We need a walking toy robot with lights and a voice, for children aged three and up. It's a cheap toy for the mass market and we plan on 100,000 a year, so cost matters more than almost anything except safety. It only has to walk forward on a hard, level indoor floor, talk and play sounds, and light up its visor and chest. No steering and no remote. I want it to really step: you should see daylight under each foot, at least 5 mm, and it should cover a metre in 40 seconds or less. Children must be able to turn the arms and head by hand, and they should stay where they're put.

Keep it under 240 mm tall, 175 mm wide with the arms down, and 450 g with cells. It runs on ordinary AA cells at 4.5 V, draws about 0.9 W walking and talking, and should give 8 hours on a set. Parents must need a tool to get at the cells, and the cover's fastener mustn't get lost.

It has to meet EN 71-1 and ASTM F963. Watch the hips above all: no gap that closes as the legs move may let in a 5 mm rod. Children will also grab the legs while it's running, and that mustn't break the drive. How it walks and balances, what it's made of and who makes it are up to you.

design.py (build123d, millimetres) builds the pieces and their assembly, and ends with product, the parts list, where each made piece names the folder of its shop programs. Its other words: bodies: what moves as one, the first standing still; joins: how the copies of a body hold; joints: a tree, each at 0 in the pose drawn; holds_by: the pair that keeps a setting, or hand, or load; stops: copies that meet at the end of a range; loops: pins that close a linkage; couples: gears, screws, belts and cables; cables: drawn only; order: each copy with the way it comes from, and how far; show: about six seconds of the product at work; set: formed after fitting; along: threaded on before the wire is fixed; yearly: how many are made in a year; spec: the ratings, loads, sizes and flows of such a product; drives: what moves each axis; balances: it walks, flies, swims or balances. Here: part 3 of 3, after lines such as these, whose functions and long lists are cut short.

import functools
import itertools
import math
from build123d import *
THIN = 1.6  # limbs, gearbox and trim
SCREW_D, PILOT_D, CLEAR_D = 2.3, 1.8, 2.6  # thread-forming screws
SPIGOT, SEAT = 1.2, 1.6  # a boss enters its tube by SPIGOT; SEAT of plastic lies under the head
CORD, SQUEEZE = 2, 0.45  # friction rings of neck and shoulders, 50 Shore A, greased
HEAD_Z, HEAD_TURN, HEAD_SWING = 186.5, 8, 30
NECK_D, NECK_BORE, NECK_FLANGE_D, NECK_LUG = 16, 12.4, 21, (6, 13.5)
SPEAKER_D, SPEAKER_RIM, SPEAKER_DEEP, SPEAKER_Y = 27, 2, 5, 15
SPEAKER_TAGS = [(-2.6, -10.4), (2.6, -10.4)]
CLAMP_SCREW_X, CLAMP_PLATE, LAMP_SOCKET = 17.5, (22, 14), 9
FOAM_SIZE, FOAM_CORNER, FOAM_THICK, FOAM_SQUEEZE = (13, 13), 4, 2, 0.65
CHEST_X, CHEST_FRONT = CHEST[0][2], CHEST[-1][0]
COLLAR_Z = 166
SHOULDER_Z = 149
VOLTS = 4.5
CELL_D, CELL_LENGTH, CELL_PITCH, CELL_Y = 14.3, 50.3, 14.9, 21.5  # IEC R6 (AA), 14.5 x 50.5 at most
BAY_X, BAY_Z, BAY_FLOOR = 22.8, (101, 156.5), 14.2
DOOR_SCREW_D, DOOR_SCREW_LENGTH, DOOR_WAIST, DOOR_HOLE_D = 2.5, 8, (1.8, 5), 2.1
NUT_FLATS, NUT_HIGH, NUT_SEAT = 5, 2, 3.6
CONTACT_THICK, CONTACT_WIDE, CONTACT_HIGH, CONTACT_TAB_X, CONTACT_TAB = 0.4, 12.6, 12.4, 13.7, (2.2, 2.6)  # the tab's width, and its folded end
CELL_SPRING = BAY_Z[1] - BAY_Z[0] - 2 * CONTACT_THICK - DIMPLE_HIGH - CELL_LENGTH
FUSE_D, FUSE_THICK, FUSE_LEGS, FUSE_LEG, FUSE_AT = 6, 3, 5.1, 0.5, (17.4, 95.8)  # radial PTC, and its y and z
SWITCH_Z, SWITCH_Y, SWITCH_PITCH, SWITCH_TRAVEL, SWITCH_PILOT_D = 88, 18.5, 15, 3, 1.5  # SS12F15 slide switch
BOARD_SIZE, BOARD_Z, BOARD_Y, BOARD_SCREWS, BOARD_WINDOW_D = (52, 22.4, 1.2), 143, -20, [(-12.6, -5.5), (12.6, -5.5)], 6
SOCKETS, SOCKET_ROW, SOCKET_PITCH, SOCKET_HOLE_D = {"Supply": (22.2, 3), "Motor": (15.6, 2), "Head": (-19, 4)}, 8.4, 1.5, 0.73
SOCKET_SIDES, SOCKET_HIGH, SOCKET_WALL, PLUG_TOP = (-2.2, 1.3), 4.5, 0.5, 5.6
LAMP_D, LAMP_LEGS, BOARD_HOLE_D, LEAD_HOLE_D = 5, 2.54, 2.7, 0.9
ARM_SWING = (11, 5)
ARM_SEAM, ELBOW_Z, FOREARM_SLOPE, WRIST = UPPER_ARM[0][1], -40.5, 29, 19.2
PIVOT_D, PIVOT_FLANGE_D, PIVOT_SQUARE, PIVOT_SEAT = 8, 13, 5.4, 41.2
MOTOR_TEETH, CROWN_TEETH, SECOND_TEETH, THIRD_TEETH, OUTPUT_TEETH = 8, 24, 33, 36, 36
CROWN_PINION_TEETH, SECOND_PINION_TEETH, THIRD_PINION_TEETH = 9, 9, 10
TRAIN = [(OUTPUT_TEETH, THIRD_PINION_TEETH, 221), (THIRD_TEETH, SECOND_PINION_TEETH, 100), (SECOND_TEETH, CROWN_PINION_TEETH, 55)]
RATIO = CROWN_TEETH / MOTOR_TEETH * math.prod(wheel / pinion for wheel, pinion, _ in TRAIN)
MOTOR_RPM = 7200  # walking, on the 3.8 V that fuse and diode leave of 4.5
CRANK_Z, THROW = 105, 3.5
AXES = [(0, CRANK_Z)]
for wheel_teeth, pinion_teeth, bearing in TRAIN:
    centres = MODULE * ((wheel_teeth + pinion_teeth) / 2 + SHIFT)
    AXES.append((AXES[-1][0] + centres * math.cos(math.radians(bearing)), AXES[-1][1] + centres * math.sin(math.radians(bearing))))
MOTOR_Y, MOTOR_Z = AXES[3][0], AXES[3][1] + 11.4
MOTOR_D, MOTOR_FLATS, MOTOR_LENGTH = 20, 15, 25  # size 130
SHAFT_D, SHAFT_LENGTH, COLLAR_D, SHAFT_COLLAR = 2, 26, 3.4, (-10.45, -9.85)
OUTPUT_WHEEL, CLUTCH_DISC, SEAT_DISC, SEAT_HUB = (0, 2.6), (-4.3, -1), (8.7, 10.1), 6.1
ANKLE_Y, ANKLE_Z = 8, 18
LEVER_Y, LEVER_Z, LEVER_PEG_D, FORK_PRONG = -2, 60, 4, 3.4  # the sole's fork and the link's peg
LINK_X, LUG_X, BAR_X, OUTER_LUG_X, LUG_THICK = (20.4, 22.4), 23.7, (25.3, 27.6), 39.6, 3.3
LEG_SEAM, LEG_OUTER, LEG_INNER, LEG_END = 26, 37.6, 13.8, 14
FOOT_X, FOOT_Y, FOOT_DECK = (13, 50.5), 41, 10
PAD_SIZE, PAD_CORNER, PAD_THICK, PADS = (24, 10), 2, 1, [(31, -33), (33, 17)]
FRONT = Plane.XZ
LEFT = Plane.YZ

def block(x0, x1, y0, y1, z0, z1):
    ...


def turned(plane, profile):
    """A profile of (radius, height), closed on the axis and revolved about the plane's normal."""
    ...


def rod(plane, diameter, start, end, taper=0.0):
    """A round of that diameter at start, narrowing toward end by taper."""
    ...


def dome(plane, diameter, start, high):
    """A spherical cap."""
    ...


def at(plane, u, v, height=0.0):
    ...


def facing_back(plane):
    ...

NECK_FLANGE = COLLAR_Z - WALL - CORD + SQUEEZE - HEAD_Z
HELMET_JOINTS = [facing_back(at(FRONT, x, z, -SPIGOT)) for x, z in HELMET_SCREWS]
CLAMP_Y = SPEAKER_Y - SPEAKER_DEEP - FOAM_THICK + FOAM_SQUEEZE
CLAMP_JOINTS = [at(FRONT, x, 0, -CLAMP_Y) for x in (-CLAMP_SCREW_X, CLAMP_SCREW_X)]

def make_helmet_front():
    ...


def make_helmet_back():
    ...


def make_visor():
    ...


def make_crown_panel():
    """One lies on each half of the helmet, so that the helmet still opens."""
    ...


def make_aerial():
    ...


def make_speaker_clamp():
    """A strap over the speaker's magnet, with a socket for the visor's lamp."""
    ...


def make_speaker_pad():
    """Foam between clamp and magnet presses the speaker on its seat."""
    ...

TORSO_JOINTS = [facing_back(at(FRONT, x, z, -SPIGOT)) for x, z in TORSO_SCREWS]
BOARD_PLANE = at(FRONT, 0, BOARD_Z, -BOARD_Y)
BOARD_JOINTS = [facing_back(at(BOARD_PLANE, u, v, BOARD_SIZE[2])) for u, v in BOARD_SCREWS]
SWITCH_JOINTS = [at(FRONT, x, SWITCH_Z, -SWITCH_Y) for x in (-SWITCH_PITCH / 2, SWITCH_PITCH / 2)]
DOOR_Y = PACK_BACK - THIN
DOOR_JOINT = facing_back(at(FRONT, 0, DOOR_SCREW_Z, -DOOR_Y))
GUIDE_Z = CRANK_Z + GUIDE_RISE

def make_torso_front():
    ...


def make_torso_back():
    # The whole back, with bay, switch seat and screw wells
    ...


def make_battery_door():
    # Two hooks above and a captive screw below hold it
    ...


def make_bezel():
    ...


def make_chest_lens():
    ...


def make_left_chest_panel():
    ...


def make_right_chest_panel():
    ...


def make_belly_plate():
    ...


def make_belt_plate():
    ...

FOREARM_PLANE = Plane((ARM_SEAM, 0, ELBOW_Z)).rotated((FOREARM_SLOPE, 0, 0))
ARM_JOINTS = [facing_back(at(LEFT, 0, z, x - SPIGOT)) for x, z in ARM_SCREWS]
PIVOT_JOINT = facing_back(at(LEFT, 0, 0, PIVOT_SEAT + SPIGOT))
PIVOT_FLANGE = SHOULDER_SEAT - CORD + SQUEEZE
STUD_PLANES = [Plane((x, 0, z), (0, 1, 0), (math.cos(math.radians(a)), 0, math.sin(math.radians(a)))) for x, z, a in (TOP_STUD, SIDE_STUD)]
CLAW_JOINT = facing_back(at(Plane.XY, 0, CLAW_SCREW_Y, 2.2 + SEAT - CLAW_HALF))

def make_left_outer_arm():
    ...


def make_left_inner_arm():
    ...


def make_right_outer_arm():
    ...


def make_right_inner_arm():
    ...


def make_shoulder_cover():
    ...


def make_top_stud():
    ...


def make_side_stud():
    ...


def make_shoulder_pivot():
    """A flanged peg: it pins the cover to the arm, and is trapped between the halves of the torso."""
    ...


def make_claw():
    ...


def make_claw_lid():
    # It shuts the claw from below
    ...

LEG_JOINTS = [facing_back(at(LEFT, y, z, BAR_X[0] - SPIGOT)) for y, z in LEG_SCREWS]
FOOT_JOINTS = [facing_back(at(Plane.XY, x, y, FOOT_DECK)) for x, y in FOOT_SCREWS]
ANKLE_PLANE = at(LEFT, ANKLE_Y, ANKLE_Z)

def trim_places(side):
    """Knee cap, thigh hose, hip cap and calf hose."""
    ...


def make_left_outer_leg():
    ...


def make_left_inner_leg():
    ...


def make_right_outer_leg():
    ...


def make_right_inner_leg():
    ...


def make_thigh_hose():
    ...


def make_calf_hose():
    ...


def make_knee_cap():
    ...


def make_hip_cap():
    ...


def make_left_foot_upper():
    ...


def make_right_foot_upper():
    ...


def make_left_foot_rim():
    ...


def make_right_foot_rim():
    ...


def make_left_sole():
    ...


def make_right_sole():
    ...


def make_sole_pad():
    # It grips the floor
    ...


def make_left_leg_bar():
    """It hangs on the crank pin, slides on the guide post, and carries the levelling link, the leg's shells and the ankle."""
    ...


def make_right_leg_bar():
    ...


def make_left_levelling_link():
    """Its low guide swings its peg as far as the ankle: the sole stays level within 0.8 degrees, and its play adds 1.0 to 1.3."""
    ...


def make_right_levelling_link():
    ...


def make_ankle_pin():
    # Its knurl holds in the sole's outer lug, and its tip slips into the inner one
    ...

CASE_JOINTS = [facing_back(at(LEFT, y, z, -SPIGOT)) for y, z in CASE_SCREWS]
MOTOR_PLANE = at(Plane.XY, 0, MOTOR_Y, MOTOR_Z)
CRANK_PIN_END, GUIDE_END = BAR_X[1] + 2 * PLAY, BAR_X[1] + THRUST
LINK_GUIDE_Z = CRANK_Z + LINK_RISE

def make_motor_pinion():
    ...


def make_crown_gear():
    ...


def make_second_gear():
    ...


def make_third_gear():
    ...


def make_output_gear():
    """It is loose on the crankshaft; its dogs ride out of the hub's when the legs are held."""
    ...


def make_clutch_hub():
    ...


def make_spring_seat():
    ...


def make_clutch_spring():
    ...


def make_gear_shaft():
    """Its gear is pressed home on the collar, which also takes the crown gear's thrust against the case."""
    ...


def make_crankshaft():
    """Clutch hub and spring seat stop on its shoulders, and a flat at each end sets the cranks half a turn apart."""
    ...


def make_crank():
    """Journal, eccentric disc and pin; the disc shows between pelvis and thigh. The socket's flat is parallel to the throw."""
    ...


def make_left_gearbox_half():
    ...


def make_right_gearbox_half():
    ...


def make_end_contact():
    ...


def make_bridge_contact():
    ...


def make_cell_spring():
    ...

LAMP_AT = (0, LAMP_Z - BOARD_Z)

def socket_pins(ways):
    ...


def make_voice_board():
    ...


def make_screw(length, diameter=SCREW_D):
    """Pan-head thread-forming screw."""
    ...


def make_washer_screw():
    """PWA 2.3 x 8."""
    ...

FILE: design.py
def make_door_screw():
    """Captive pan-head screw, waisted under its head."""
    radius, (waist_d, waist) = DOOR_SCREW_D / 2, DOOR_WAIST
    with BuildPart() as part:
        add(turned(Plane.XY, [(radius - 0.3, -DOOR_SCREW_LENGTH), (radius, 0.3 - DOOR_SCREW_LENGTH), (radius, -waist), (waist_d / 2, -waist),
                              (waist_d / 2, 0), (2 * radius, 0), (2 * radius, 0.9), (1.45, 2.1)]))
    return part.part


def make_door_nut():
    """ISO 4032 M2.5."""
    with BuildPart() as part:
        with BuildSketch():
            RegularPolygon(NUT_FLATS / 2, 6, major_radius=False)
            Circle(DOOR_SCREW_D / 2, mode=Mode.SUBTRACT)
        extrude(amount=NUT_HIGH)
        add(turned(Plane.XY, [(NUT_FLATS / 2, 0), (3, 0.4), (3, NUT_HIGH - 0.4), (NUT_FLATS / 2, NUT_HIGH)]), mode=Mode.INTERSECT)
    return part.part


FUSE_REACH = FUSE_AT[0] - BAY_FLOOR + THIN + CONTACT_THICK + FUSE_LEG


def make_fuse():
    """Radial PTC; one leg is bent up to the plus contact's tab."""
    with BuildPart() as part:
        Cylinder(FUSE_D / 2, FUSE_THICK)
        fillet(part.edges().filter_by(GeomType.CIRCLE), 1.2)
        for x in (-FUSE_LEGS / 2, FUSE_LEGS / 2):
            add(block(x - FUSE_LEG / 2, x + FUSE_LEG / 2, -FUSE_REACH, 0, -FUSE_LEG / 2, FUSE_LEG / 2))
        top = BAY_Z[0] + CONTACT_TAB[1] + CONTACT_THICK - FUSE_AT[1]
        add(block(-(FUSE_LEGS + FUSE_LEG) / 2, (FUSE_LEG - FUSE_LEGS) / 2, -FUSE_REACH, FUSE_LEG - FUSE_REACH, 0, top))
    return part.part


def plug_body(ways, tight=0.0):
    """What of a JST ZH plug lies in its socket, with the rib that keys it."""
    half, (y0, y1) = (ways + 1) * SOCKET_PITCH / 2 - SOCKET_WALL + tight, SOCKET_SIDES
    return [block(-half, half, y0 + SOCKET_WALL - tight, y1 - SOCKET_WALL + tight, 1, PLUG_TOP), block(-0.5, 0.5, y0, 0, 2, PLUG_TOP)]


def make_socket(ways):
    """JST ZH top-entry header, standing on z = 0."""
    half, (y0, y1) = (ways + 1) * SOCKET_PITCH / 2, SOCKET_SIDES
    with BuildPart() as part:
        add(block(-half, half, y0, y1, 0, SOCKET_HIGH))
        add([rod(at(Plane.XY, x, 0), 0.5, 0, -2.7) for x in socket_pins(ways)])
        add(plug_body(ways), mode=Mode.SUBTRACT)
    return part.part


def make_plug(ways):
    """JST ZH housing with its crimped contacts; friction holds it."""
    with BuildPart() as part:
        add(plug_body(ways, 0.02))
        add([rod(at(Plane.XY, x, 0), 1, PLUG_TOP - 1.5, PLUG_TOP) for x in socket_pins(ways)], mode=Mode.SUBTRACT)
    return part.part


def make_ring(bore_d):
    """O-ring."""
    with BuildPart() as part:
        Torus((bore_d + CORD) / 2, CORD / 2)
    return part.part


def make_cell():
    """IEC R6 (AA), standing on its minus end."""
    radius = CELL_D / 2
    with BuildPart() as part:
        add(turned(Plane.XY, [(radius - 0.4, 0), (radius, 0.5), (radius, CELL_LENGTH - 1.7), (radius - 0.4, CELL_LENGTH - 1.2),
                              (2.55, CELL_LENGTH - 1.2), (2.55, CELL_LENGTH)]))
    return part.part


def make_lamp():
    """5 mm LED."""
    with BuildPart() as part:
        add([turned(Plane.XY, [(2.9, 0), (2.9, 1), (LAMP_D / 2, 1), (LAMP_D / 2, 6.1)]), dome(Plane.XY, LAMP_D, 6.1, LAMP_D / 2)])
        with Locations((-LAMP_LEGS / 2, 0, -2), (LAMP_LEGS / 2, 0, -2)):
            Box(0.5, 0.5, 4)
    return part.part


def make_motor_can():
    """Size 130, with its shaft toward +z."""
    with BuildPart() as part:
        with BuildSketch():
            Circle(MOTOR_D / 2)
            Rectangle(MOTOR_FLATS, MOTOR_D + 1, mode=Mode.INTERSECT)
        extrude(amount=-MOTOR_LENGTH)
        add(rod(Plane.XY, 6, 0, 1.6))
        add(rod(Plane.XY, 10, -MOTOR_LENGTH - 2, -MOTOR_LENGTH))
        with Locations((0, -7.4, -MOTOR_LENGTH - 1.6), (0, 7.4, -MOTOR_LENGTH - 1.6)):
            Box(2, 0.4, 3.2)
        add(rod(Plane.XY, SHAFT_D + 0.05, -MOTOR_LENGTH, 2), mode=Mode.SUBTRACT)
        add(rod(Plane.XY, 13.2, -18.1, -3.9), mode=Mode.SUBTRACT)
    return part.part


def make_motor_rotor():
    with BuildPart() as part:
        add([rod(Plane.XY, SHAFT_D, 0.5 - MOTOR_LENGTH, 9.5), rod(Plane.XY, 12.6, -18, -4)])
    return part.part


def make_speaker():
    radius = SPEAKER_D / 2
    with BuildPart() as part:
        add(turned(Plane.XY, [(0, 1.4), (radius - 1.5, 0.4), (radius - 1.5, 0), (radius, 0), (radius, SPEAKER_RIM), (8.5, 3.2), (7, 3.2),
                              (7, SPEAKER_DEEP)]))
        with Locations(*((x, y, 2.8) for x, y in SPEAKER_TAGS)):
            Box(2, 2.4, 1)
    return part.part


def make_switch_body():
    """SS12F15: its plate lies on z = 0, its three pins point to -z."""
    with BuildPart() as part:
        add([block(-9.7, 9.7, -2.85, 2.85, -0.5, 0), block(-5.2, 5.2, -2.85, 2.85, -5, -0.5)])
        with Locations((0, 0, -6.2)), GridLocations(3, 0, 3, 1):
            Box(0.5, 1.5, 2.4)
        add(block(-1.55 - SWITCH_TRAVEL / 2, 1.55 + SWITCH_TRAVEL / 2, -1.55, 1.55, -1.1, 0), mode=Mode.SUBTRACT)
        add(block(-2.55 - SWITCH_TRAVEL / 2, 2.55 + SWITCH_TRAVEL / 2, -2.05, 2.05, -3.05, -0.95), mode=Mode.SUBTRACT)
        add([rod(at(Plane.XY, x, 0), 2.2, -1, 1) for x in (-SWITCH_PITCH / 2, SWITCH_PITCH / 2)], mode=Mode.SUBTRACT)
    return part.part


def make_switch_knob():
    with BuildPart() as part:
        add([block(-1.5, 1.5, -1.5, 1.5, -1, 8), block(-2.5, 2.5, -2, 2, -3, -1)])
    return part.part


# ================================================================ places
def other_side(plane):
    """The same place on the robot's right."""
    return Plane(*(Vector(-v.X, v.Y, v.Z) for v in (plane.origin, plane.x_dir, plane.z_dir)))


def seat(joint, under_head=SEAT):
    return joint.offset(under_head).location


HEAD = Pos(0, 0, HEAD_Z) * Rot(0, 0, HEAD_TURN)
ARM_L, ARM_R = (Pos(0, 0, SHOULDER_Z) * Rot(-swing, 0, 0) for swing in ARM_SWING)
SHOULDERS = [ARM_L, ARM_R * Rot(0, 0, 180)]
CLAWS = [ARM_L * FOREARM_PLANE.location, ARM_R * Pos(-2 * ARM_SEAM, 0, 0) * FOREARM_PLANE.location]
LEG_L, LEG_R = Location(), Pos(0, 0, 2 * THROW)
TRIMS = [[lift * place.location for place in trim_places(side)] for lift, side in ((LEG_L, 1), (LEG_R, -1))]
SPEAKER_PLACE = HEAD * FRONT.offset(-SPEAKER_Y).location
CLAMP_PLACE = HEAD * FRONT.offset(-CLAMP_Y).location
VISOR_LAMP_PLACE = CLAMP_PLACE * Pos(0, 0, LAMP_SOCKET - 1)
CHEST_LAMP_PLACE = at(BOARD_PLANE, *LAMP_AT, BOARD_SIZE[2] + 2.4).location
SOCKET_PLACES = {name: facing_back(at(BOARD_PLANE, x, SOCKET_ROW)).location for name, (x, _) in SOCKETS.items()}
FUSE_PLACE = Pos(FUSE_LEGS / 2 - CONTACT_TAB_X, *FUSE_AT)
SWITCH_PLACE = facing_back(at(FRONT, 0, SWITCH_Z, -SWITCH_Y)).location
CRANKS = [Plane((0, 0, CRANK_Z), (0, 0, -side), (side, 0, 0)).location for side in (1, -1)]

# Each shaft is turned so that its pinion meshes with the wheel before it.
PHASES = [0.0]
for wheel_teeth, pinion_teeth, bearing in TRAIN:
    PHASES.append(bearing + 180 + (180 - (PHASES[-1] - bearing) * wheel_teeth) / pinion_teeth)
SHAFTS = [at(LEFT, y, z).location * Rot(0, 0, phase) for (y, z), phase in zip(AXES, PHASES)]
MOTOR_PLACE = facing_back(MOTOR_PLANE).location
ROTOR_PLACE = MOTOR_PLACE * Rot(0, 0, -180 - (180 + (PHASES[3] - 90) * CROWN_TEETH) / MOTOR_TEETH)

BAY_BOTTOM, BAY_TOP = Pos(0, 0, BAY_Z[0]), Pos(0, 0, BAY_Z[1]) * Rot(0, 180, 0)
CELL_ENDS = [BAY_TOP * Pos(CELL_PITCH, CELL_Y, CONTACT_THICK), BAY_BOTTOM * Pos(0, CELL_Y, CONTACT_THICK),
             BAY_TOP * Pos(-CELL_PITCH, CELL_Y, CONTACT_THICK)]


def on_limbs(left, right, planes, under_head=SEAT):
    return [*(left * seat(p, under_head) for p in planes), *(right * seat(other_side(p), under_head) for p in planes)]


if __name__ == "__main__":
    screw, short_screw, long_screw, switch_screw, washer_screw = make_screw(8), make_screw(7), make_screw(10), make_screw(4.5, 2), make_washer_screw()
    crown_panel, cover, top_stud, side_stud = make_crown_panel(), make_shoulder_cover(), make_top_stud(), make_side_stud()
    pivot, shoulder_ring, claw, claw_lid = make_shoulder_pivot(), make_ring(PIVOT_D), make_claw(), make_claw_lid()
    knee_cap, thigh_hose, hip_cap, calf_hose = make_knee_cap(), make_thigh_hose(), make_hip_cap(), make_calf_hose()
    sole_pad, ankle_pin, gear_shaft, crank = make_sole_pad(), make_ankle_pin(), make_gear_shaft(), make_crank()
    end_contact, bridge_contact, cell_spring, cell, lamp = make_end_contact(), make_bridge_contact(), make_cell_spring(), make_cell(), make_lamp()
    assembly = Compound(children=[
        Location() * make_torso_front(),  # Torso front-1
        Location() * make_torso_back(),  # Torso back-1
        Location() * make_battery_door(),  # Battery door-1

        Location() * make_bezel(),  # Bezel-1
        Location() * make_chest_lens(),  # Chest lens-1
        Location() * make_left_chest_panel(),  # Left chest panel-1
        Location() * make_right_chest_panel(),  # Right chest panel-1
        Location() * make_belly_plate(),  # Belly plate-1
        Location() * make_belt_plate(),  # Belt plate-1
        *[seat(joint) * screw for joint in TORSO_JOINTS],  # Torso screw
        seat(DOOR_JOINT) * make_door_screw(),  # Door screw-1
        seat(DOOR_JOINT, -NUT_SEAT - NUT_HIGH) * make_door_nut(),  # Door nut-1
        *[end * Pos(-CELL_PITCH, BAY_FLOOR, 0) * end_contact for end in (BAY_BOTTOM, BAY_TOP)],  # End contact
        *[end * Pos(CELL_PITCH / 2, BAY_FLOOR, 0) * bridge_contact for end in (BAY_BOTTOM, BAY_TOP)],  # Bridge contact
        *[place * cell_spring for place in CELL_ENDS],  # Cell spring
        *[place * Pos(0, 0, CELL_SPRING) * cell for place in CELL_ENDS],  # Cell
        FUSE_PLACE * make_fuse(),  # Fuse-1
        SWITCH_PLACE * make_switch_body(),  # Switch body-1
        SWITCH_PLACE * Pos(-SWITCH_TRAVEL / 2, 0, 0) * make_switch_knob(),  # Switch knob-1
        *[seat(joint, 0.5) * switch_screw for joint in SWITCH_JOINTS],  # Switch screw
        BOARD_PLANE.location * make_voice_board(),  # Voice board-1
        *[seat(joint, BOARD_SIZE[2]) * short_screw for joint in BOARD_JOINTS],  # Board screw
        CHEST_LAMP_PLACE * lamp,  # Chest LED-1
        SOCKET_PLACES["Supply"] * make_socket(SOCKETS["Supply"][1]),  # Supply socket-1
        SOCKET_PLACES["Supply"] * make_plug(SOCKETS["Supply"][1]),  # Supply plug-1
        SOCKET_PLACES["Motor"] * make_socket(SOCKETS["Motor"][1]),  # Motor socket-1
        SOCKET_PLACES["Motor"] * make_plug(SOCKETS["Motor"][1]),  # Motor plug-1
        SOCKET_PLACES["Head"] * make_socket(SOCKETS["Head"][1]),  # Head socket-1
        SOCKET_PLACES["Head"] * make_plug(SOCKETS["Head"][1]),  # Head plug-1
        HEAD * make_helmet_front(),  # Helmet front-1
        HEAD * make_helmet_back(),  # Helmet back-1
        HEAD * make_visor(),  # Visor-1
        *[HEAD * Rot(0, 0, turn) * crown_panel for turn in (0, 180)],  # Crown panel
        HEAD * make_aerial(),  # Aerial-1
        *[HEAD * seat(joint) * screw for joint in HELMET_JOINTS],  # Helmet screw
        SPEAKER_PLACE * make_speaker(),  # Speaker-1
        CLAMP_PLACE * Pos(0, 0, -FOAM_THICK) * make_speaker_pad(),  # Speaker pad-1
        CLAMP_PLACE * make_speaker_clamp(),  # Speaker clamp-1
        *[HEAD * seat(joint) * short_screw for joint in CLAMP_JOINTS],  # Clamp screw
        VISOR_LAMP_PLACE * lamp,  # Visor LED-1
        HEAD * Pos(0, 0, NECK_FLANGE + (CORD - SQUEEZE) / 2) * make_ring(NECK_D),  # Neck ring-1
        ARM_L * make_left_inner_arm(),  # Left inner arm-1
        ARM_L * make_left_outer_arm(),  # Left outer arm-1
        ARM_R * make_right_inner_arm(),  # Right inner arm-1
        ARM_R * make_right_outer_arm(),  # Right outer arm-1
        *[place * screw for place in on_limbs(ARM_L, ARM_R, ARM_JOINTS)],  # Arm screw
        *[place * cover for place in SHOULDERS],  # Shoulder cover
        *[place * STUD_PLANES[0].location * top_stud for place in SHOULDERS],  # Top stud
        *[place * STUD_PLANES[1].location * side_stud for place in SHOULDERS],  # Side stud
        *[place * pivot for place in SHOULDERS],  # Shoulder pivot
        *[place * seat(PIVOT_JOINT, SPIGOT + SEAT) * long_screw for place in SHOULDERS],  # Pivot screw
        *[place * LEFT.offset(PIVOT_FLANGE + (CORD - SQUEEZE) / 2).location * shoulder_ring for place in SHOULDERS],  # Shoulder ring
        *[place * claw for place in CLAWS],  # Claw
        *[place * claw_lid for place in CLAWS],  # Claw lid
        *[place * seat(CLAW_JOINT) * short_screw for place in CLAWS],  # Claw screw
        Location() * make_left_gearbox_half(),  # Left gearbox half-1
        Location() * make_right_gearbox_half(),  # Right gearbox half-1
        *[seat(joint) * screw for joint in CASE_JOINTS],  # Gearbox screw
        MOTOR_PLACE * make_motor_can(),  # Motor can-1
        ROTOR_PLACE * make_motor_rotor(),  # Motor rotor-1
        ROTOR_PLACE * make_motor_pinion(),  # Motor pinion-1
        SHAFTS[3] * make_crown_gear(),  # Crown gear-1
        SHAFTS[2] * make_second_gear(),  # Second gear-1
        SHAFTS[1] * make_third_gear(),  # Third gear-1
        *[place * gear_shaft for place in SHAFTS[:0:-1]],  # Gear shaft
        SHAFTS[0] * make_crankshaft(),  # Crankshaft-1
        SHAFTS[0] * make_output_gear(),  # Output gear-1
        SHAFTS[0] * make_clutch_hub(),  # Clutch hub-1
        SHAFTS[0] * Pos(0, 0, OUTPUT_WHEEL[1]) * make_clutch_spring(),  # Clutch spring-1
        SHAFTS[0] * make_spring_seat(),  # Spring seat-1
        *[place * crank for place in CRANKS],  # Crank
        *[place * Pos(THROW, 0, CRANK_PIN_END) * washer_screw for place in CRANKS],  # Crank screw
        *[place * washer_screw for place in on_limbs(LEG_L, LEG_L, [at(LEFT, 0, GUIDE_Z)], GUIDE_END)],  # Guide screw
        LEG_L * make_left_leg_bar(),  # Left leg bar-1
        LEG_R * make_right_leg_bar(),  # Right leg bar-1
        LEG_L * make_left_levelling_link(),  # Left levelling link-1
        LEG_R * make_right_levelling_link(),  # Right levelling link-1
        LEG_L * make_left_inner_leg(),  # Left inner leg-1
        LEG_L * make_left_outer_leg(),  # Left outer leg-1
        LEG_R * make_right_inner_leg(),  # Right inner leg-1
        LEG_R * make_right_outer_leg(),  # Right outer leg-1
        *[place * screw for place in on_limbs(LEG_L, LEG_R, LEG_JOINTS)],  # Leg screw
        *[places[0] * knee_cap for places in TRIMS],  # Knee cap
        *[places[1] * thigh_hose for places in TRIMS],  # Thigh hose
        *[places[2] * hip_cap for places in TRIMS],  # Hip cap
        *[places[3] * calf_hose for places in TRIMS],  # Calf hose
        LEG_L * make_left_sole(),  # Left sole-1
        LEG_R * make_right_sole(),  # Right sole-1
        LEG_L * make_left_foot_rim(),  # Left foot rim-1
        LEG_R * make_right_foot_rim(),  # Right foot rim-1
        LEG_L * make_left_foot_upper(),  # Left foot upper-1
        LEG_R * make_right_foot_upper(),  # Right foot upper-1
        *[lift * Pos(side * x, y, 0) * sole_pad for lift, side in ((LEG_L, 1), (LEG_R, -1)) for x, y in PADS],  # Sole pad
        *[place * screw for place in on_limbs(LEG_L, LEG_R, FOOT_JOINTS, THIN + SEAT)],  # Foot screw
        *[place * ankle_pin for place in on_limbs(LEG_L, LEG_R, [ANKLE_PLANE], FOOT_X[1])],  # Ankle pin
    ])


# ================================================================ the product
RED, WHITE, GREY, BLACK = "#d8141c plastic", "#f2f2f6 plastic", "#85858b plastic", "#18181a plastic"
BLUE, NATURAL = "#1030c0 clear plastic", "#efece2 plastic"
SIDES = [("Left", "left", 1, 1), ("Right", "right", 2, -1)]  # name, body, number of its copies, way out along x


def made(names, material, finish):
    return {name: {"folder": name.lower().replace(" ", "_"), "material": material, "finish": finish} for name in names}


def handed(*names):
    return [f"{side} {name}" for name in names for side in ("Left", "Right")]


def pair(name, n):
    return [f"{name}-{2 * n - 1}", f"{name}-{2 * n}"]


def point(place, *local):
    return [round(v, 3) for v in (place * Pos(*local)).position]


def way(place, *local):
    return [round(a - b, 3) for a, b in zip(point(place, *local), point(place, 0, 0, 0))]


def put(copies, towards=None, travel=30, **more):
    step = {"put": copies if isinstance(copies, list) else [copies], **more}
    return {**step, "from": towards, "travel": travel} if towards else step


def group(name, *steps):
    return {"group": name, "steps": list(steps)}


def lead(colour, *stops):
    """A 28 AWG wire through places in the torso, or (body, place)."""
    stops = [stop if isinstance(stop[0], str) else ("torso", stop) for stop in stops]
    places = [Vector(*place) for _, place in stops]
    legs = [(b - a).normalized() for a, b in zip(places, places[1:])]
    headings = [legs[0], *((a + b).normalized() for a, b in zip(legs, legs[1:])), legs[-1]]
    return {"d": 0.9, "finish": f"{colour} plastic",
            "through": [[body, list(place), [round(v, 3) for v in heading]] for (body, place), heading in zip(stops, headings)]}


UP, DOWN, FORE, AFT, OUT, IN = [0, 0, 1], [0, 0, -1], [0, -1, 0], [0, 1, 0], [1, 0, 0], [-1, 0, 0]
FACE, NAPE = way(HEAD, *FORE), way(HEAD, *AFT)


def leg_steps(Side, side, n, s):
    out, inward = [s, 0, 0], [-s, 0, 0]
    foot = group(f"{side} foot", put(f"{Side} sole-1"), put(pair("Sole pad", n), DOWN, 5), put(f"{Side} foot rim-1", UP, 70),
                 put(f"{Side} foot upper-1", UP, 65), put(pair("Foot screw", n), DOWN, 18))
    return [foot, group(f"{side} leg", put(f"{Side} outer leg-1"), put(f"{Side} leg bar-1", inward, 20), put(f"{Side} levelling link-1", inward, 12),
                        put(f"{Side} inner leg-1", inward, 20), put(pair("Leg screw", n), inward, 20), put(f"Knee cap-{n}", out, 8),
                        put([f"Thigh hose-{n}", f"Calf hose-{n}"], out, 8), put(f"Hip cap-{n}", out, 8))]


def hang_steps(Side, side, n, s):
    """The leg goes on first: then its link stands on the guide, and the foot's fork finds the peg in a known place."""
    out = [s, 0, 0]
    return [put(f"@{side} leg", out, 45), put([f"Crank screw-{n}", f"Guide screw-{n}"], out, 22), put(f"@{side} foot", DOWN, 70),
            put(f"Ankle pin-{n}", out, 32)]


def arm_steps(Side, side, n, s):
    out, inward, shoulder, below = [s, 0, 0], [-s, 0, 0], SHOULDERS[n - 1], way(CLAWS[n - 1], 0, 0, -1)
    claw = group(f"{side} claw", put(f"Claw-{n}"), put(f"Claw lid-{n}", below, 10), put(f"Claw screw-{n}", below, 12))
    pivot = group(f"{side} pivot", put(f"Shoulder pivot-{n}"), put(f"Shoulder ring-{n}", out, 10))
    studs = [put(copy, way(shoulder * plane.location, 0, 0, 1), 6) for copy, plane in zip((f"Top stud-{n}", f"Side stud-{n}"), STUD_PLANES)]
    return [claw, pivot, group(f"{side} arm", put(f"{Side} outer arm-1"), put(f"@{side} claw", inward, 40), put(f"{Side} inner arm-1", inward, 40),
                               put(pair("Arm screw", n), inward, 28),
                               put(f"Shoulder cover-{n}", way(shoulder, 0, 0, 1), 30), *studs, put(f"@{side} pivot", inward, 10),
                               put(f"Pivot screw-{n}", inward, 20))]


GEARS = [("crown", "Crown gear-1", 3), ("second", "Second gear-1", 2), ("third", "Third gear-1", 1)]


def plug_way(name, k, out=-1.0):
    """On the axis of a plug's kth way, so far out of it."""
    return point(SOCKET_PLACES[name], socket_pins(SOCKETS[name][1])[k], 0, PLUG_TOP + out)


def plugged(name, k):
    return [plug_way(name, k, 2), plug_way(name, k)]


def slack(x, quarters):
    """Turns of spare wire beside the gearbox, so that the back can be held off while its plug goes in."""
    return [[round(v, 2) for v in (x + 0.35 * k, 1 + 4.2 * math.cos(k * math.pi / 2), 156.2 + 4.2 * math.sin(k * math.pi / 2))] for k in quarters]


def through_neck(k, x, y, *beyond):
    """From the head's plug, in a loose bow over the gearbox, and up through the neck."""
    u = plug_way("Head", k)[0]
    return [*plugged("Head", k)[::-1], [u, -6, 152], [u + 1, y + 1, 154.5], [u + 5, y + 3, 157.6], [x - 6, y + 1, 158.6], [x - 1, y, 159.4],
            ("head", [x, y, 162.5]), ("head", [x, y, 168]), *(("head", p) for p in beyond)]


product = {
    "name": "Walking toy robot with lights and voice",
    "yearly": 100000,
    "pieces": {
        **made(["Torso front", "Torso back", "Battery door", "Helmet front", "Helmet back",
                *handed("inner arm", "outer arm", "inner leg", "outer leg", "foot upper", "sole")], "ABS", RED),
        **made(["Crown panel", "Aerial", "Bezel", "Belly plate", "Belt plate", "Shoulder cover", "Knee cap", "Hip cap", "Speaker clamp",
                *handed("chest panel", "foot rim")], "ABS", WHITE),
        **made(["Claw", "Claw lid", "Top stud", "Side stud"], "ABS", GREY),
        **made(["Thigh hose", "Calf hose", *handed("gearbox half", "leg bar", "levelling link")], "ABS", BLACK),
        **made(["Visor", "Chest lens"], "PC", BLUE),
        **made(["Motor pinion", "Crown gear", "Second gear", "Third gear", "Output gear", "Clutch hub", "Spring seat", "Shoulder pivot"],
               "acetal (POM)", NATURAL),
        **made(["Crank"], "acetal (POM)", BLACK),
        **made(["Gear shaft", "Crankshaft", "Ankle pin"], "cold-heading steel C10C", "nickel"),
        **{name: {**piece, "set": True} for name, piece in made(["End contact", "Bridge contact"], "steel DC01", "nickel").items()},
        **made(["Clutch spring"], "spring steel", "steel"),
        **made(["Cell spring"], "spring steel", "nickel"),
        **made(["Sole pad"], "rubber", "black rubber"),
        **made(["Speaker pad"], "foam", "black foam"),
        **made(["Voice board"], "FR4", "green"),
        **{f"{name} screw": {"bought": "TAPPING 2.3x8"} for name in ("Torso", "Helmet", "Arm", "Gearbox", "Leg", "Foot")},
        **{f"{name} screw": {"bought": "TAPPING 2.3x7"} for name in ("Board", "Clamp", "Claw")},
        "Door screw": {"bought": "captive pan-head screw M2.5x8, waisted", "material": "steel", "finish": "nickel", "grams": 0.5,
                       "threads": [{"male": True, "d": DOOR_SCREW_D, "pitch": 0.45, "from": [0, 0, -DOOR_WAIST[1]],
                                    "to": [0, 0, -DOOR_SCREW_LENGTH]}]},
        "Door nut": {"bought": "ISO4032 M2.5"},
        "Pivot screw": {"bought": "TAPPING 2.3x10"},
        "Switch screw": {"bought": "TAPPING 2x4.5"},
        **{f"{name} screw": {"bought": "washer-head tapping screw PWA 2.3x8", "material": "steel", "finish": "nickel", "grams": 0.6,
                             "threads": [{"male": True, "d": SCREW_D, "pitch": -1, "from": [0, 0, 0], "to": [0, 0, -8]}]}
           for name in ("Crank", "Guide")},
        "Neck ring": {"bought": "ORING 16x2"},
        "Shoulder ring": {"bought": "ORING 8x2"},
        "Cell": {"bought": "CELL AA"},
        "Chest LED": {"bought": "LED 5", "finish": "clear"},
        "Visor LED": {"bought": "LED 5", "finish": "clear"},
        **{f"Motor {part}": {"bought": "brushed DC motor, size 130, knurled shaft, 4.5 V 0.18 A, 7 ohm, 10000 rpm unloaded", "material": "steel",
                             "finish": finish, "grams": grams} for part, finish, grams in (("can", "zinc steel", 12), ("rotor", "steel", 5))},
        "Speaker": {"bought": "film cone speaker 27 mm, 32 ohm 0.5 W", "material": "steel", "finish": "zinc steel", "grams": 5},
        "Fuse": {"bought": "radial PTC resettable fuse, 0.25 A hold, 0.5 A trip", "material": "HDPE", "finish": "#d8b030 plastic", "grams": 0.2},
        **{f"{name} {part}": {"bought": f"JST ZH {kind.format(ways)}, 1 A", "material": "PA6", "finish": NATURAL, "grams": 0.1}
           for name, (_, ways) in SOCKETS.items() for part, kind in (("socket", "socket B{}B-ZR"), ("plug", "plug ZHR-{}"))},
        "Switch body": {"bought": "slide switch SS12F15, 50 V 0.5 A", "material": "steel", "finish": "nickel", "grams": 0.8},
        "Switch knob": {"bought": "slide switch SS12F15, 50 V 0.5 A", "material": "acetal (POM)", "finish": BLACK, "grams": 0.2},
    },
    "bodies": {
        "torso": ["Torso front-1"],
        "head": ["Helmet front-1", "Helmet back-1", "Visor-1", *pair("Crown panel", 1), "Aerial-1", "Speaker-1", "Speaker pad-1", "Speaker clamp-1",
                 "Visor LED-1", "Neck ring-1", *pair("Helmet screw", 1), *pair("Clamp screw", 1)],
        "knob": ["Switch knob-1"],
        "rotor": ["Motor rotor-1", "Motor pinion-1"],
        **{name: [gear, f"Gear shaft-{4 - k}"] for name, gear, k in GEARS},
        # The output gear is loose on the shaft and turns with it only until the clutch slips
        "crank": ["Crankshaft-1", "Output gear-1", "Clutch hub-1", "Clutch spring-1", "Spring seat-1", *pair("Crank", 1), *pair("Crank screw", 1)],
        **{name: copies for Side, side, n, s in SIDES for name, copies in {
            f"{side} arm": [f"{Side} inner arm-1", f"{Side} outer arm-1", *pair("Arm screw", n),
                            *(f"{piece}-{n}" for piece in ("Shoulder cover", "Top stud", "Side stud", "Shoulder pivot", "Pivot screw",
                                                           "Shoulder ring", "Claw", "Claw lid", "Claw screw"))],
            f"{side} leg": [f"{Side} leg bar-1", f"{Side} inner leg-1", f"{Side} outer leg-1", *pair("Leg screw", n),
                            *(f"{piece}-{n}" for piece in ("Knee cap", "Thigh hose", "Hip cap", "Calf hose"))],
            f"{side} link": [f"{Side} levelling link-1"],
            f"{side} foot": [f"{Side} sole-1", f"{Side} foot rim-1", f"{Side} foot upper-1", f"Ankle pin-{n}", *pair("Sole pad", n),
                             *pair("Foot screw", n)]}.items()},
    },
    # Glue is solvent cement between mouldings, hot-melt at the visor's LED, and their own backing on the pads
    "joins": [
        *([f"{trim}-1", "Torso front-1", "glue"] for trim in ("Bezel", "Belly plate", "Belt plate", *handed("chest panel"))),
        ["Chest lens-1", "Bezel-1", "glue"],
        *([f"{trim}-1", "Helmet front-1", "glue"] for trim in ("Visor", "Crown panel", "Aerial")),
        ["Crown panel-2", "Helmet back-1", "glue"],
        ["Visor LED-1", "Speaker clamp-1", "glue"], ["Speaker pad-1", "Speaker clamp-1", "glue"],
        *([copy, "Voice board-1", "solder"] for copy in ("Chest LED-1", *(f"{name} socket-1" for name in SOCKETS))),
        *([f"{name} plug-1", f"{name} socket-1", "press"] for name in SOCKETS),
        *([plate, "Torso back-1", "stake"] for plate in (*pair("End contact", 1), *pair("Bridge contact", 1))),
        ["Fuse-1", "End contact-1", "solder"], ["Door nut-1", "Torso back-1", "press"],
        # Each spring is soldered round a dimple of its plate before the plate goes into the bay
        ["Cell spring-1", "Bridge contact-2", "solder"], ["Cell spring-2", "Bridge contact-1", "solder"],
        ["Cell spring-3", "End contact-2", "solder"],
        ["Motor pinion-1", "Motor rotor-1", "press"],
        *([gear, f"Gear shaft-{4 - k}", "press"] for _, gear, k in GEARS),
        *([copy, "Crankshaft-1", "press"] for copy in ("Clutch hub-1", "Spring seat-1", "Crank-1", "Crank-2")),
        *(join for Side, side, n, s in SIDES for join in (
            *([f"{trim}-{n}", f"Shoulder cover-{n}", "glue"] for trim in ("Top stud", "Side stud")),
            *([f"{trim}-{n}", f"{Side} outer leg-1", "glue"] for trim in ("Knee cap", "Thigh hose", "Hip cap", "Calf hose")),
            *([copy, f"{Side} sole-1", "glue"] for copy in pair("Sole pad", n)),
            [f"Ankle pin-{n}", f"{Side} sole-1", "press"])),
    ],
    # The robot walks forward when the crank turns about +x. The shoulders have no stops: no lead enters an arm.
    "joints": [
        {"name": "crank", "type": "hinge", "on": "torso", "moves": "crank", "at": [0, *AXES[0]], "axis": OUT},
        *({"name": name, "type": "hinge", "on": "torso", "moves": name, "at": [0, *AXES[k]], "axis": OUT} for name, _, k in GEARS),
        {"name": "motor", "type": "hinge", "on": "torso", "moves": "rotor", "at": [0, MOTOR_Y, MOTOR_Z], "axis": UP},
        *(joint for Side, side, n, s in SIDES for joint in (
            {"name": f"{side} hip", "type": "hinge", "on": "crank", "moves": f"{side} leg", "at": [s * LEG_SEAM, 0, CRANK_Z - s * THROW],
             "axis": OUT},
            {"name": f"{side} link", "type": "hinge", "on": f"{side} leg", "moves": f"{side} link", "at": [s * LINK_X[1], 0, CRANK_Z - s * THROW],
             "axis": OUT},
            {"name": f"{side} ankle", "type": "hinge", "on": f"{side} leg", "moves": f"{side} foot",
             "at": [s * BAR_X[1], ANKLE_Y, ANKLE_Z + (1 - s) * THROW], "axis": OUT},
            {"name": f"{side} shoulder", "type": "hinge", "on": "torso", "moves": f"{side} arm", "at": [s * (CHEST_X - 1), 0, SHOULDER_Z],
             "axis": OUT, "holds_by": [f"Shoulder ring-{n}", "Torso front-1"]})),
        {"name": "neck", "type": "hinge", "on": "torso", "moves": "head", "at": [0, 0, COLLAR_Z - 1], "axis": UP,
         "range": [-HEAD_SWING - HEAD_TURN, HEAD_SWING - HEAD_TURN], "holds_by": ["Neck ring-1", "Torso front-1"]},
        {"name": "switch", "type": "slide", "on": "torso", "moves": "knob", "at": [0, SWITCH_Y, SWITCH_Z], "axis": OUT, "range": [0, SWITCH_TRAVEL],
         "holds_by": ["Switch knob-1", "Switch body-1"]},
    ],
    "stops": [*({"joint": "neck", "at": end - HEAD_TURN, "between": ["Helmet front-1", "Torso front-1"]} for end in (-HEAD_SWING, HEAD_SWING)),
              *({"joint": "switch", "at": end, "between": ["Switch knob-1", "Switch body-1"]} for end in (0, SWITCH_TRAVEL))],
    "loops": [loop for Side, side, n, s in SIDES for loop in (
        {"type": "slot", "between": [f"{side} leg", "torso"], "at": [s * LEG_SEAM, 0, GUIDE_Z], "axis": OUT, "along": UP},
        {"type": "slot", "between": [f"{side} link", "torso"], "at": [s * (LINK_X[0] + 1), 0, LINK_GUIDE_Z], "axis": OUT, "along": UP},
        {"type": "slot", "between": [f"{side} foot", f"{side} link"], "at": [s * LUG_X, LEVER_Y, LEVER_Z + (1 - s) * THROW], "axis": OUT,
         "along": UP})],
    "couples": [
        {"follows": "third", "drive": "crank", "ratio": -OUTPUT_TEETH / THIRD_PINION_TEETH, "between": ["Third gear-1", "Output gear-1"]},
        {"follows": "second", "drive": "third", "ratio": -THIRD_TEETH / SECOND_PINION_TEETH, "between": ["Second gear-1", "Third gear-1"]},
        {"follows": "crown", "drive": "second", "ratio": -SECOND_TEETH / CROWN_PINION_TEETH, "between": ["Crown gear-1", "Second gear-1"]},
        {"follows": "motor", "drive": "crown", "ratio": CROWN_TEETH / MOTOR_TEETH, "between": ["Motor pinion-1", "Crown gear-1"]},
    ],
    # 0.53 mN m at the motor, through 158:1 at 60%. The clutch slips at the peak, short of the stall at 0.15. Gears, bearings and slots are greased.
    # It takes 45 steps a minute with each foot: a faster gait would rock it over the bars' tips.
    "drives": [{"joint": "crank", "by": ["Motor can-1", "Motor rotor-1"], "rated": 0.05, "peak": 0.1, "speed": round(MOTOR_RPM / RATIO * 6)}],
    # It lifts one foot at a time, and stands on the other's bars; nothing controls its balance
    "balances": True,
    # One rail: three AA cells, 4.5 V, 0.2 A walking and talking, and 0.46 A at the start or with the motor jammed, which then takes 1.5 W.
    # A resettable fuse on the plus contact guards every lead. The 0.5 A slide switch follows it and is the stop; it stands at off.
    # The supply plug (J1) feeds the board through a polarity diode. The motor (J2) hangs on that rail, with a diode and 100 nF across it.
    # The voice chip flashes the chest's LED (D1). Through the head's plug (J3) it flashes the visor's LED and, by a transistor, puts 0.25 W
    # into the speaker. There are no sensors. Four cores pass the neck.
    "cables": [
        lead("red", point(FUSE_PLACE, FUSE_LEGS / 2, -FUSE_REACH - 0.4, 0), [-7.6, 10.2, 94], [-5, 10, 91.8], [-1.8, 10.8, 90.4],
             [-0.7, 11.8, SWITCH_Z]),
        lead("red", [3.7, 11.8, SWITCH_Z], [6.6, 10.2, 88.8], [11, 9.2, 91.6], [13.5, 8.8, 97], [13.6, 9, 110], [13.2, 10.4, 117], [10.2, 10.4, 123],
             [10, 10, 135], [10.6, 9.6, 149], [15, 7, 152.6], *slack(18.4, range(7)), [20.7, -6.4, 152.2], *plugged("Supply", 0)),
        lead("black", [CONTACT_TAB_X, BAY_FLOOR - THIN - CONTACT_THICK - 0.45, BAY_Z[1] - 2.4], [15.4, 9.4, 154.4], [19.6, 7.6, 154.4],
             *slack(22.6, range(7)), [24.2, -6.4, 152.2], *plugged("Supply", 2)),
        lead("red", [1, MOTOR_Y + 7.4, MOTOR_Z + 27.8], [5, 3, 157.4], [10, 3.4, 157.2], [14, 1, 154.6], [14.8, -6, 151.8], *plugged("Motor", 0)),
        lead("black", [1, MOTOR_Y - 7.4, MOTOR_Z + 27.8], [5, -11, 157.4], [10, -6.6, 157.4], [15, -3.6, 156.4], [16.4, -7.4, 152.6],
             *plugged("Motor", 1)),
        *(lead("yellow", *through_neck(k, x, 1, point(HEAD, u, 1.6, -13.8), point(CLAMP_PLACE, u, v, 4.4), point(CLAMP_PLACE, u, v, THIN),
                                       point(SPEAKER_PLACE, u, v, 3.3))) for k, x, (u, v) in zip((1, 2), (-2.8, -1.4), SPEAKER_TAGS)),
        *(lead("blue", *through_neck(k, x, -1.5, point(HEAD, x, 0.6, -13), point(HEAD, u, 4.6, -8), point(HEAD, u, 5.2, -3.4),
                                     point(VISOR_LAMP_PLACE, u, -0.5, -3.8)))
          for k, x, u in ((0, 0.8, -LAMP_LEGS / 2), (3, 2.4, LAMP_LEGS / 2))),
    ],
    # Motor, head and back get their leads, with the plugs crimped on, before they are shut or fitted; the steps leave the leads out
    "order": [
        group("motor", put(["Motor can-1", "Motor rotor-1"]), put("Motor pinion-1", DOWN, 12)),
        *(group(name, put(gear), put(f"Gear shaft-{4 - k}", IN, 28)) for name, gear, k in GEARS),
        group("crankshaft", put("Crankshaft-1"), put("Clutch hub-1", IN, 20), put("Output gear-1", OUT, 22), put("Clutch spring-1", OUT, 20),
              put("Spring seat-1", OUT, 15)),
        *(step for side in SIDES for step in leg_steps(*side)),
        group("walker", put("Right gearbox half-1"), put("@second", OUT), put("@crown", OUT), put("@third", OUT), put("@crankshaft", OUT, 40),
              put("@motor", OUT), put("Left gearbox half-1", OUT),
              put([f"Gearbox screw-{n}" for n in (1, 2, 3)], IN), put("Crank-1", OUT, 20), put("Crank-2", IN, 20),
              *(step for side in SIDES[::-1] for step in hang_steps(*side))),
        *(step for side in SIDES for step in arm_steps(*side)),
        group("clamp", put("Speaker clamp-1"), put("Visor LED-1", NAPE, 20), put("Speaker pad-1", NAPE, 8)),
        group("face", put("Helmet front-1"), put(["Visor-1", "Aerial-1"], NAPE), put("Crown panel-1", UP, 20)),
        group("head", put("Helmet back-1"), put("Crown panel-2", UP, 20), put("Speaker-1", FACE), put("@clamp", FACE),
              put(pair("Clamp screw", 1), FACE), put("@face", FACE),
              put(pair("Helmet screw", 1), NAPE, 35),
              put("Neck ring-1", DOWN, 8)),  # stretched over the flange on a fitting cone
        *(group(f"contact {n}", put(plate), put(f"Cell spring-{n}", towards, 8))
          for n, plate, towards in ((1, "Bridge contact-2", DOWN), (2, "Bridge contact-1", UP), (3, "End contact-2", DOWN))),
        group("back", put("Torso back-1"), put(["End contact-1", "@contact 1", "@contact 2", "@contact 3"], AFT, 25),
              put("Door nut-1", FORE), put(["Switch body-1", "Switch knob-1"], FORE), put(pair("Switch screw", 1), FORE), put("Fuse-1", FORE)),
        group("board", put("Voice board-1"), put("Chest LED-1", FORE, 10), put([f"{name} socket-1" for name in SOCKETS], AFT, 8)),
        group("lamp", put("Bezel-1"), put("Chest lens-1", AFT, 16)),
        put("Torso front-1"), put("@lamp", FORE, 20), put(["Belly plate-1", "Belt plate-1", "Left chest panel-1", "Right chest panel-1"], FORE, 18),
        put("@board", AFT, 40), put(pair("Board screw", 1), AFT), put("@walker", AFT, 60), put("@head", AFT, 50),
        put(["@left arm", "@right arm"], AFT, 90), put([f"{name} plug-1" for name in SOCKETS], AFT, 8), put("@back", AFT, 50),
        put([f"Torso screw-{n}" for n in range(1, 6)], AFT, 40),
        # Each cell goes in slanted, minus end first, and presses its spring back
        put([f"Cell-{n}" for n in (1, 2, 3)], AFT, 20),
        put("Battery door-1", path=[[0, 0.1, -1.6], [0, 15, 0]], turn={"at": [0, DOOR_Y, BAY_Z[1] + THIN], "axis": OUT, "angle": 4}),
        # The screw forms its way through the door once, and from then on stays in it
        put("Door screw-1", AFT, 10),
    ],
    "show": [{"move": {"switch": SWITCH_TRAVEL}, "seconds": 0.3}, {"light": True, "seconds": 0.3},
             {"move": {"crank": 720}, "seconds": round(120 * RATIO / MOTOR_RPM, 1), "steady": True},
             {"move": {"left shoulder": -80, "right shoulder": -40, "neck": -30}, "seconds": 1},
             {"move": {"crank": 1080}, "seconds": round(60 * RATIO / MOTOR_RPM, 1), "steady": True},
             {"move": {"left shoulder": 0, "right shoulder": 0, "neck": 0}, "seconds": 1}],
    "spec": {"grams": 340, "size": [None, None, 215], "volts": VOLTS, "watts": 0.9, "run_hours": 8},
}
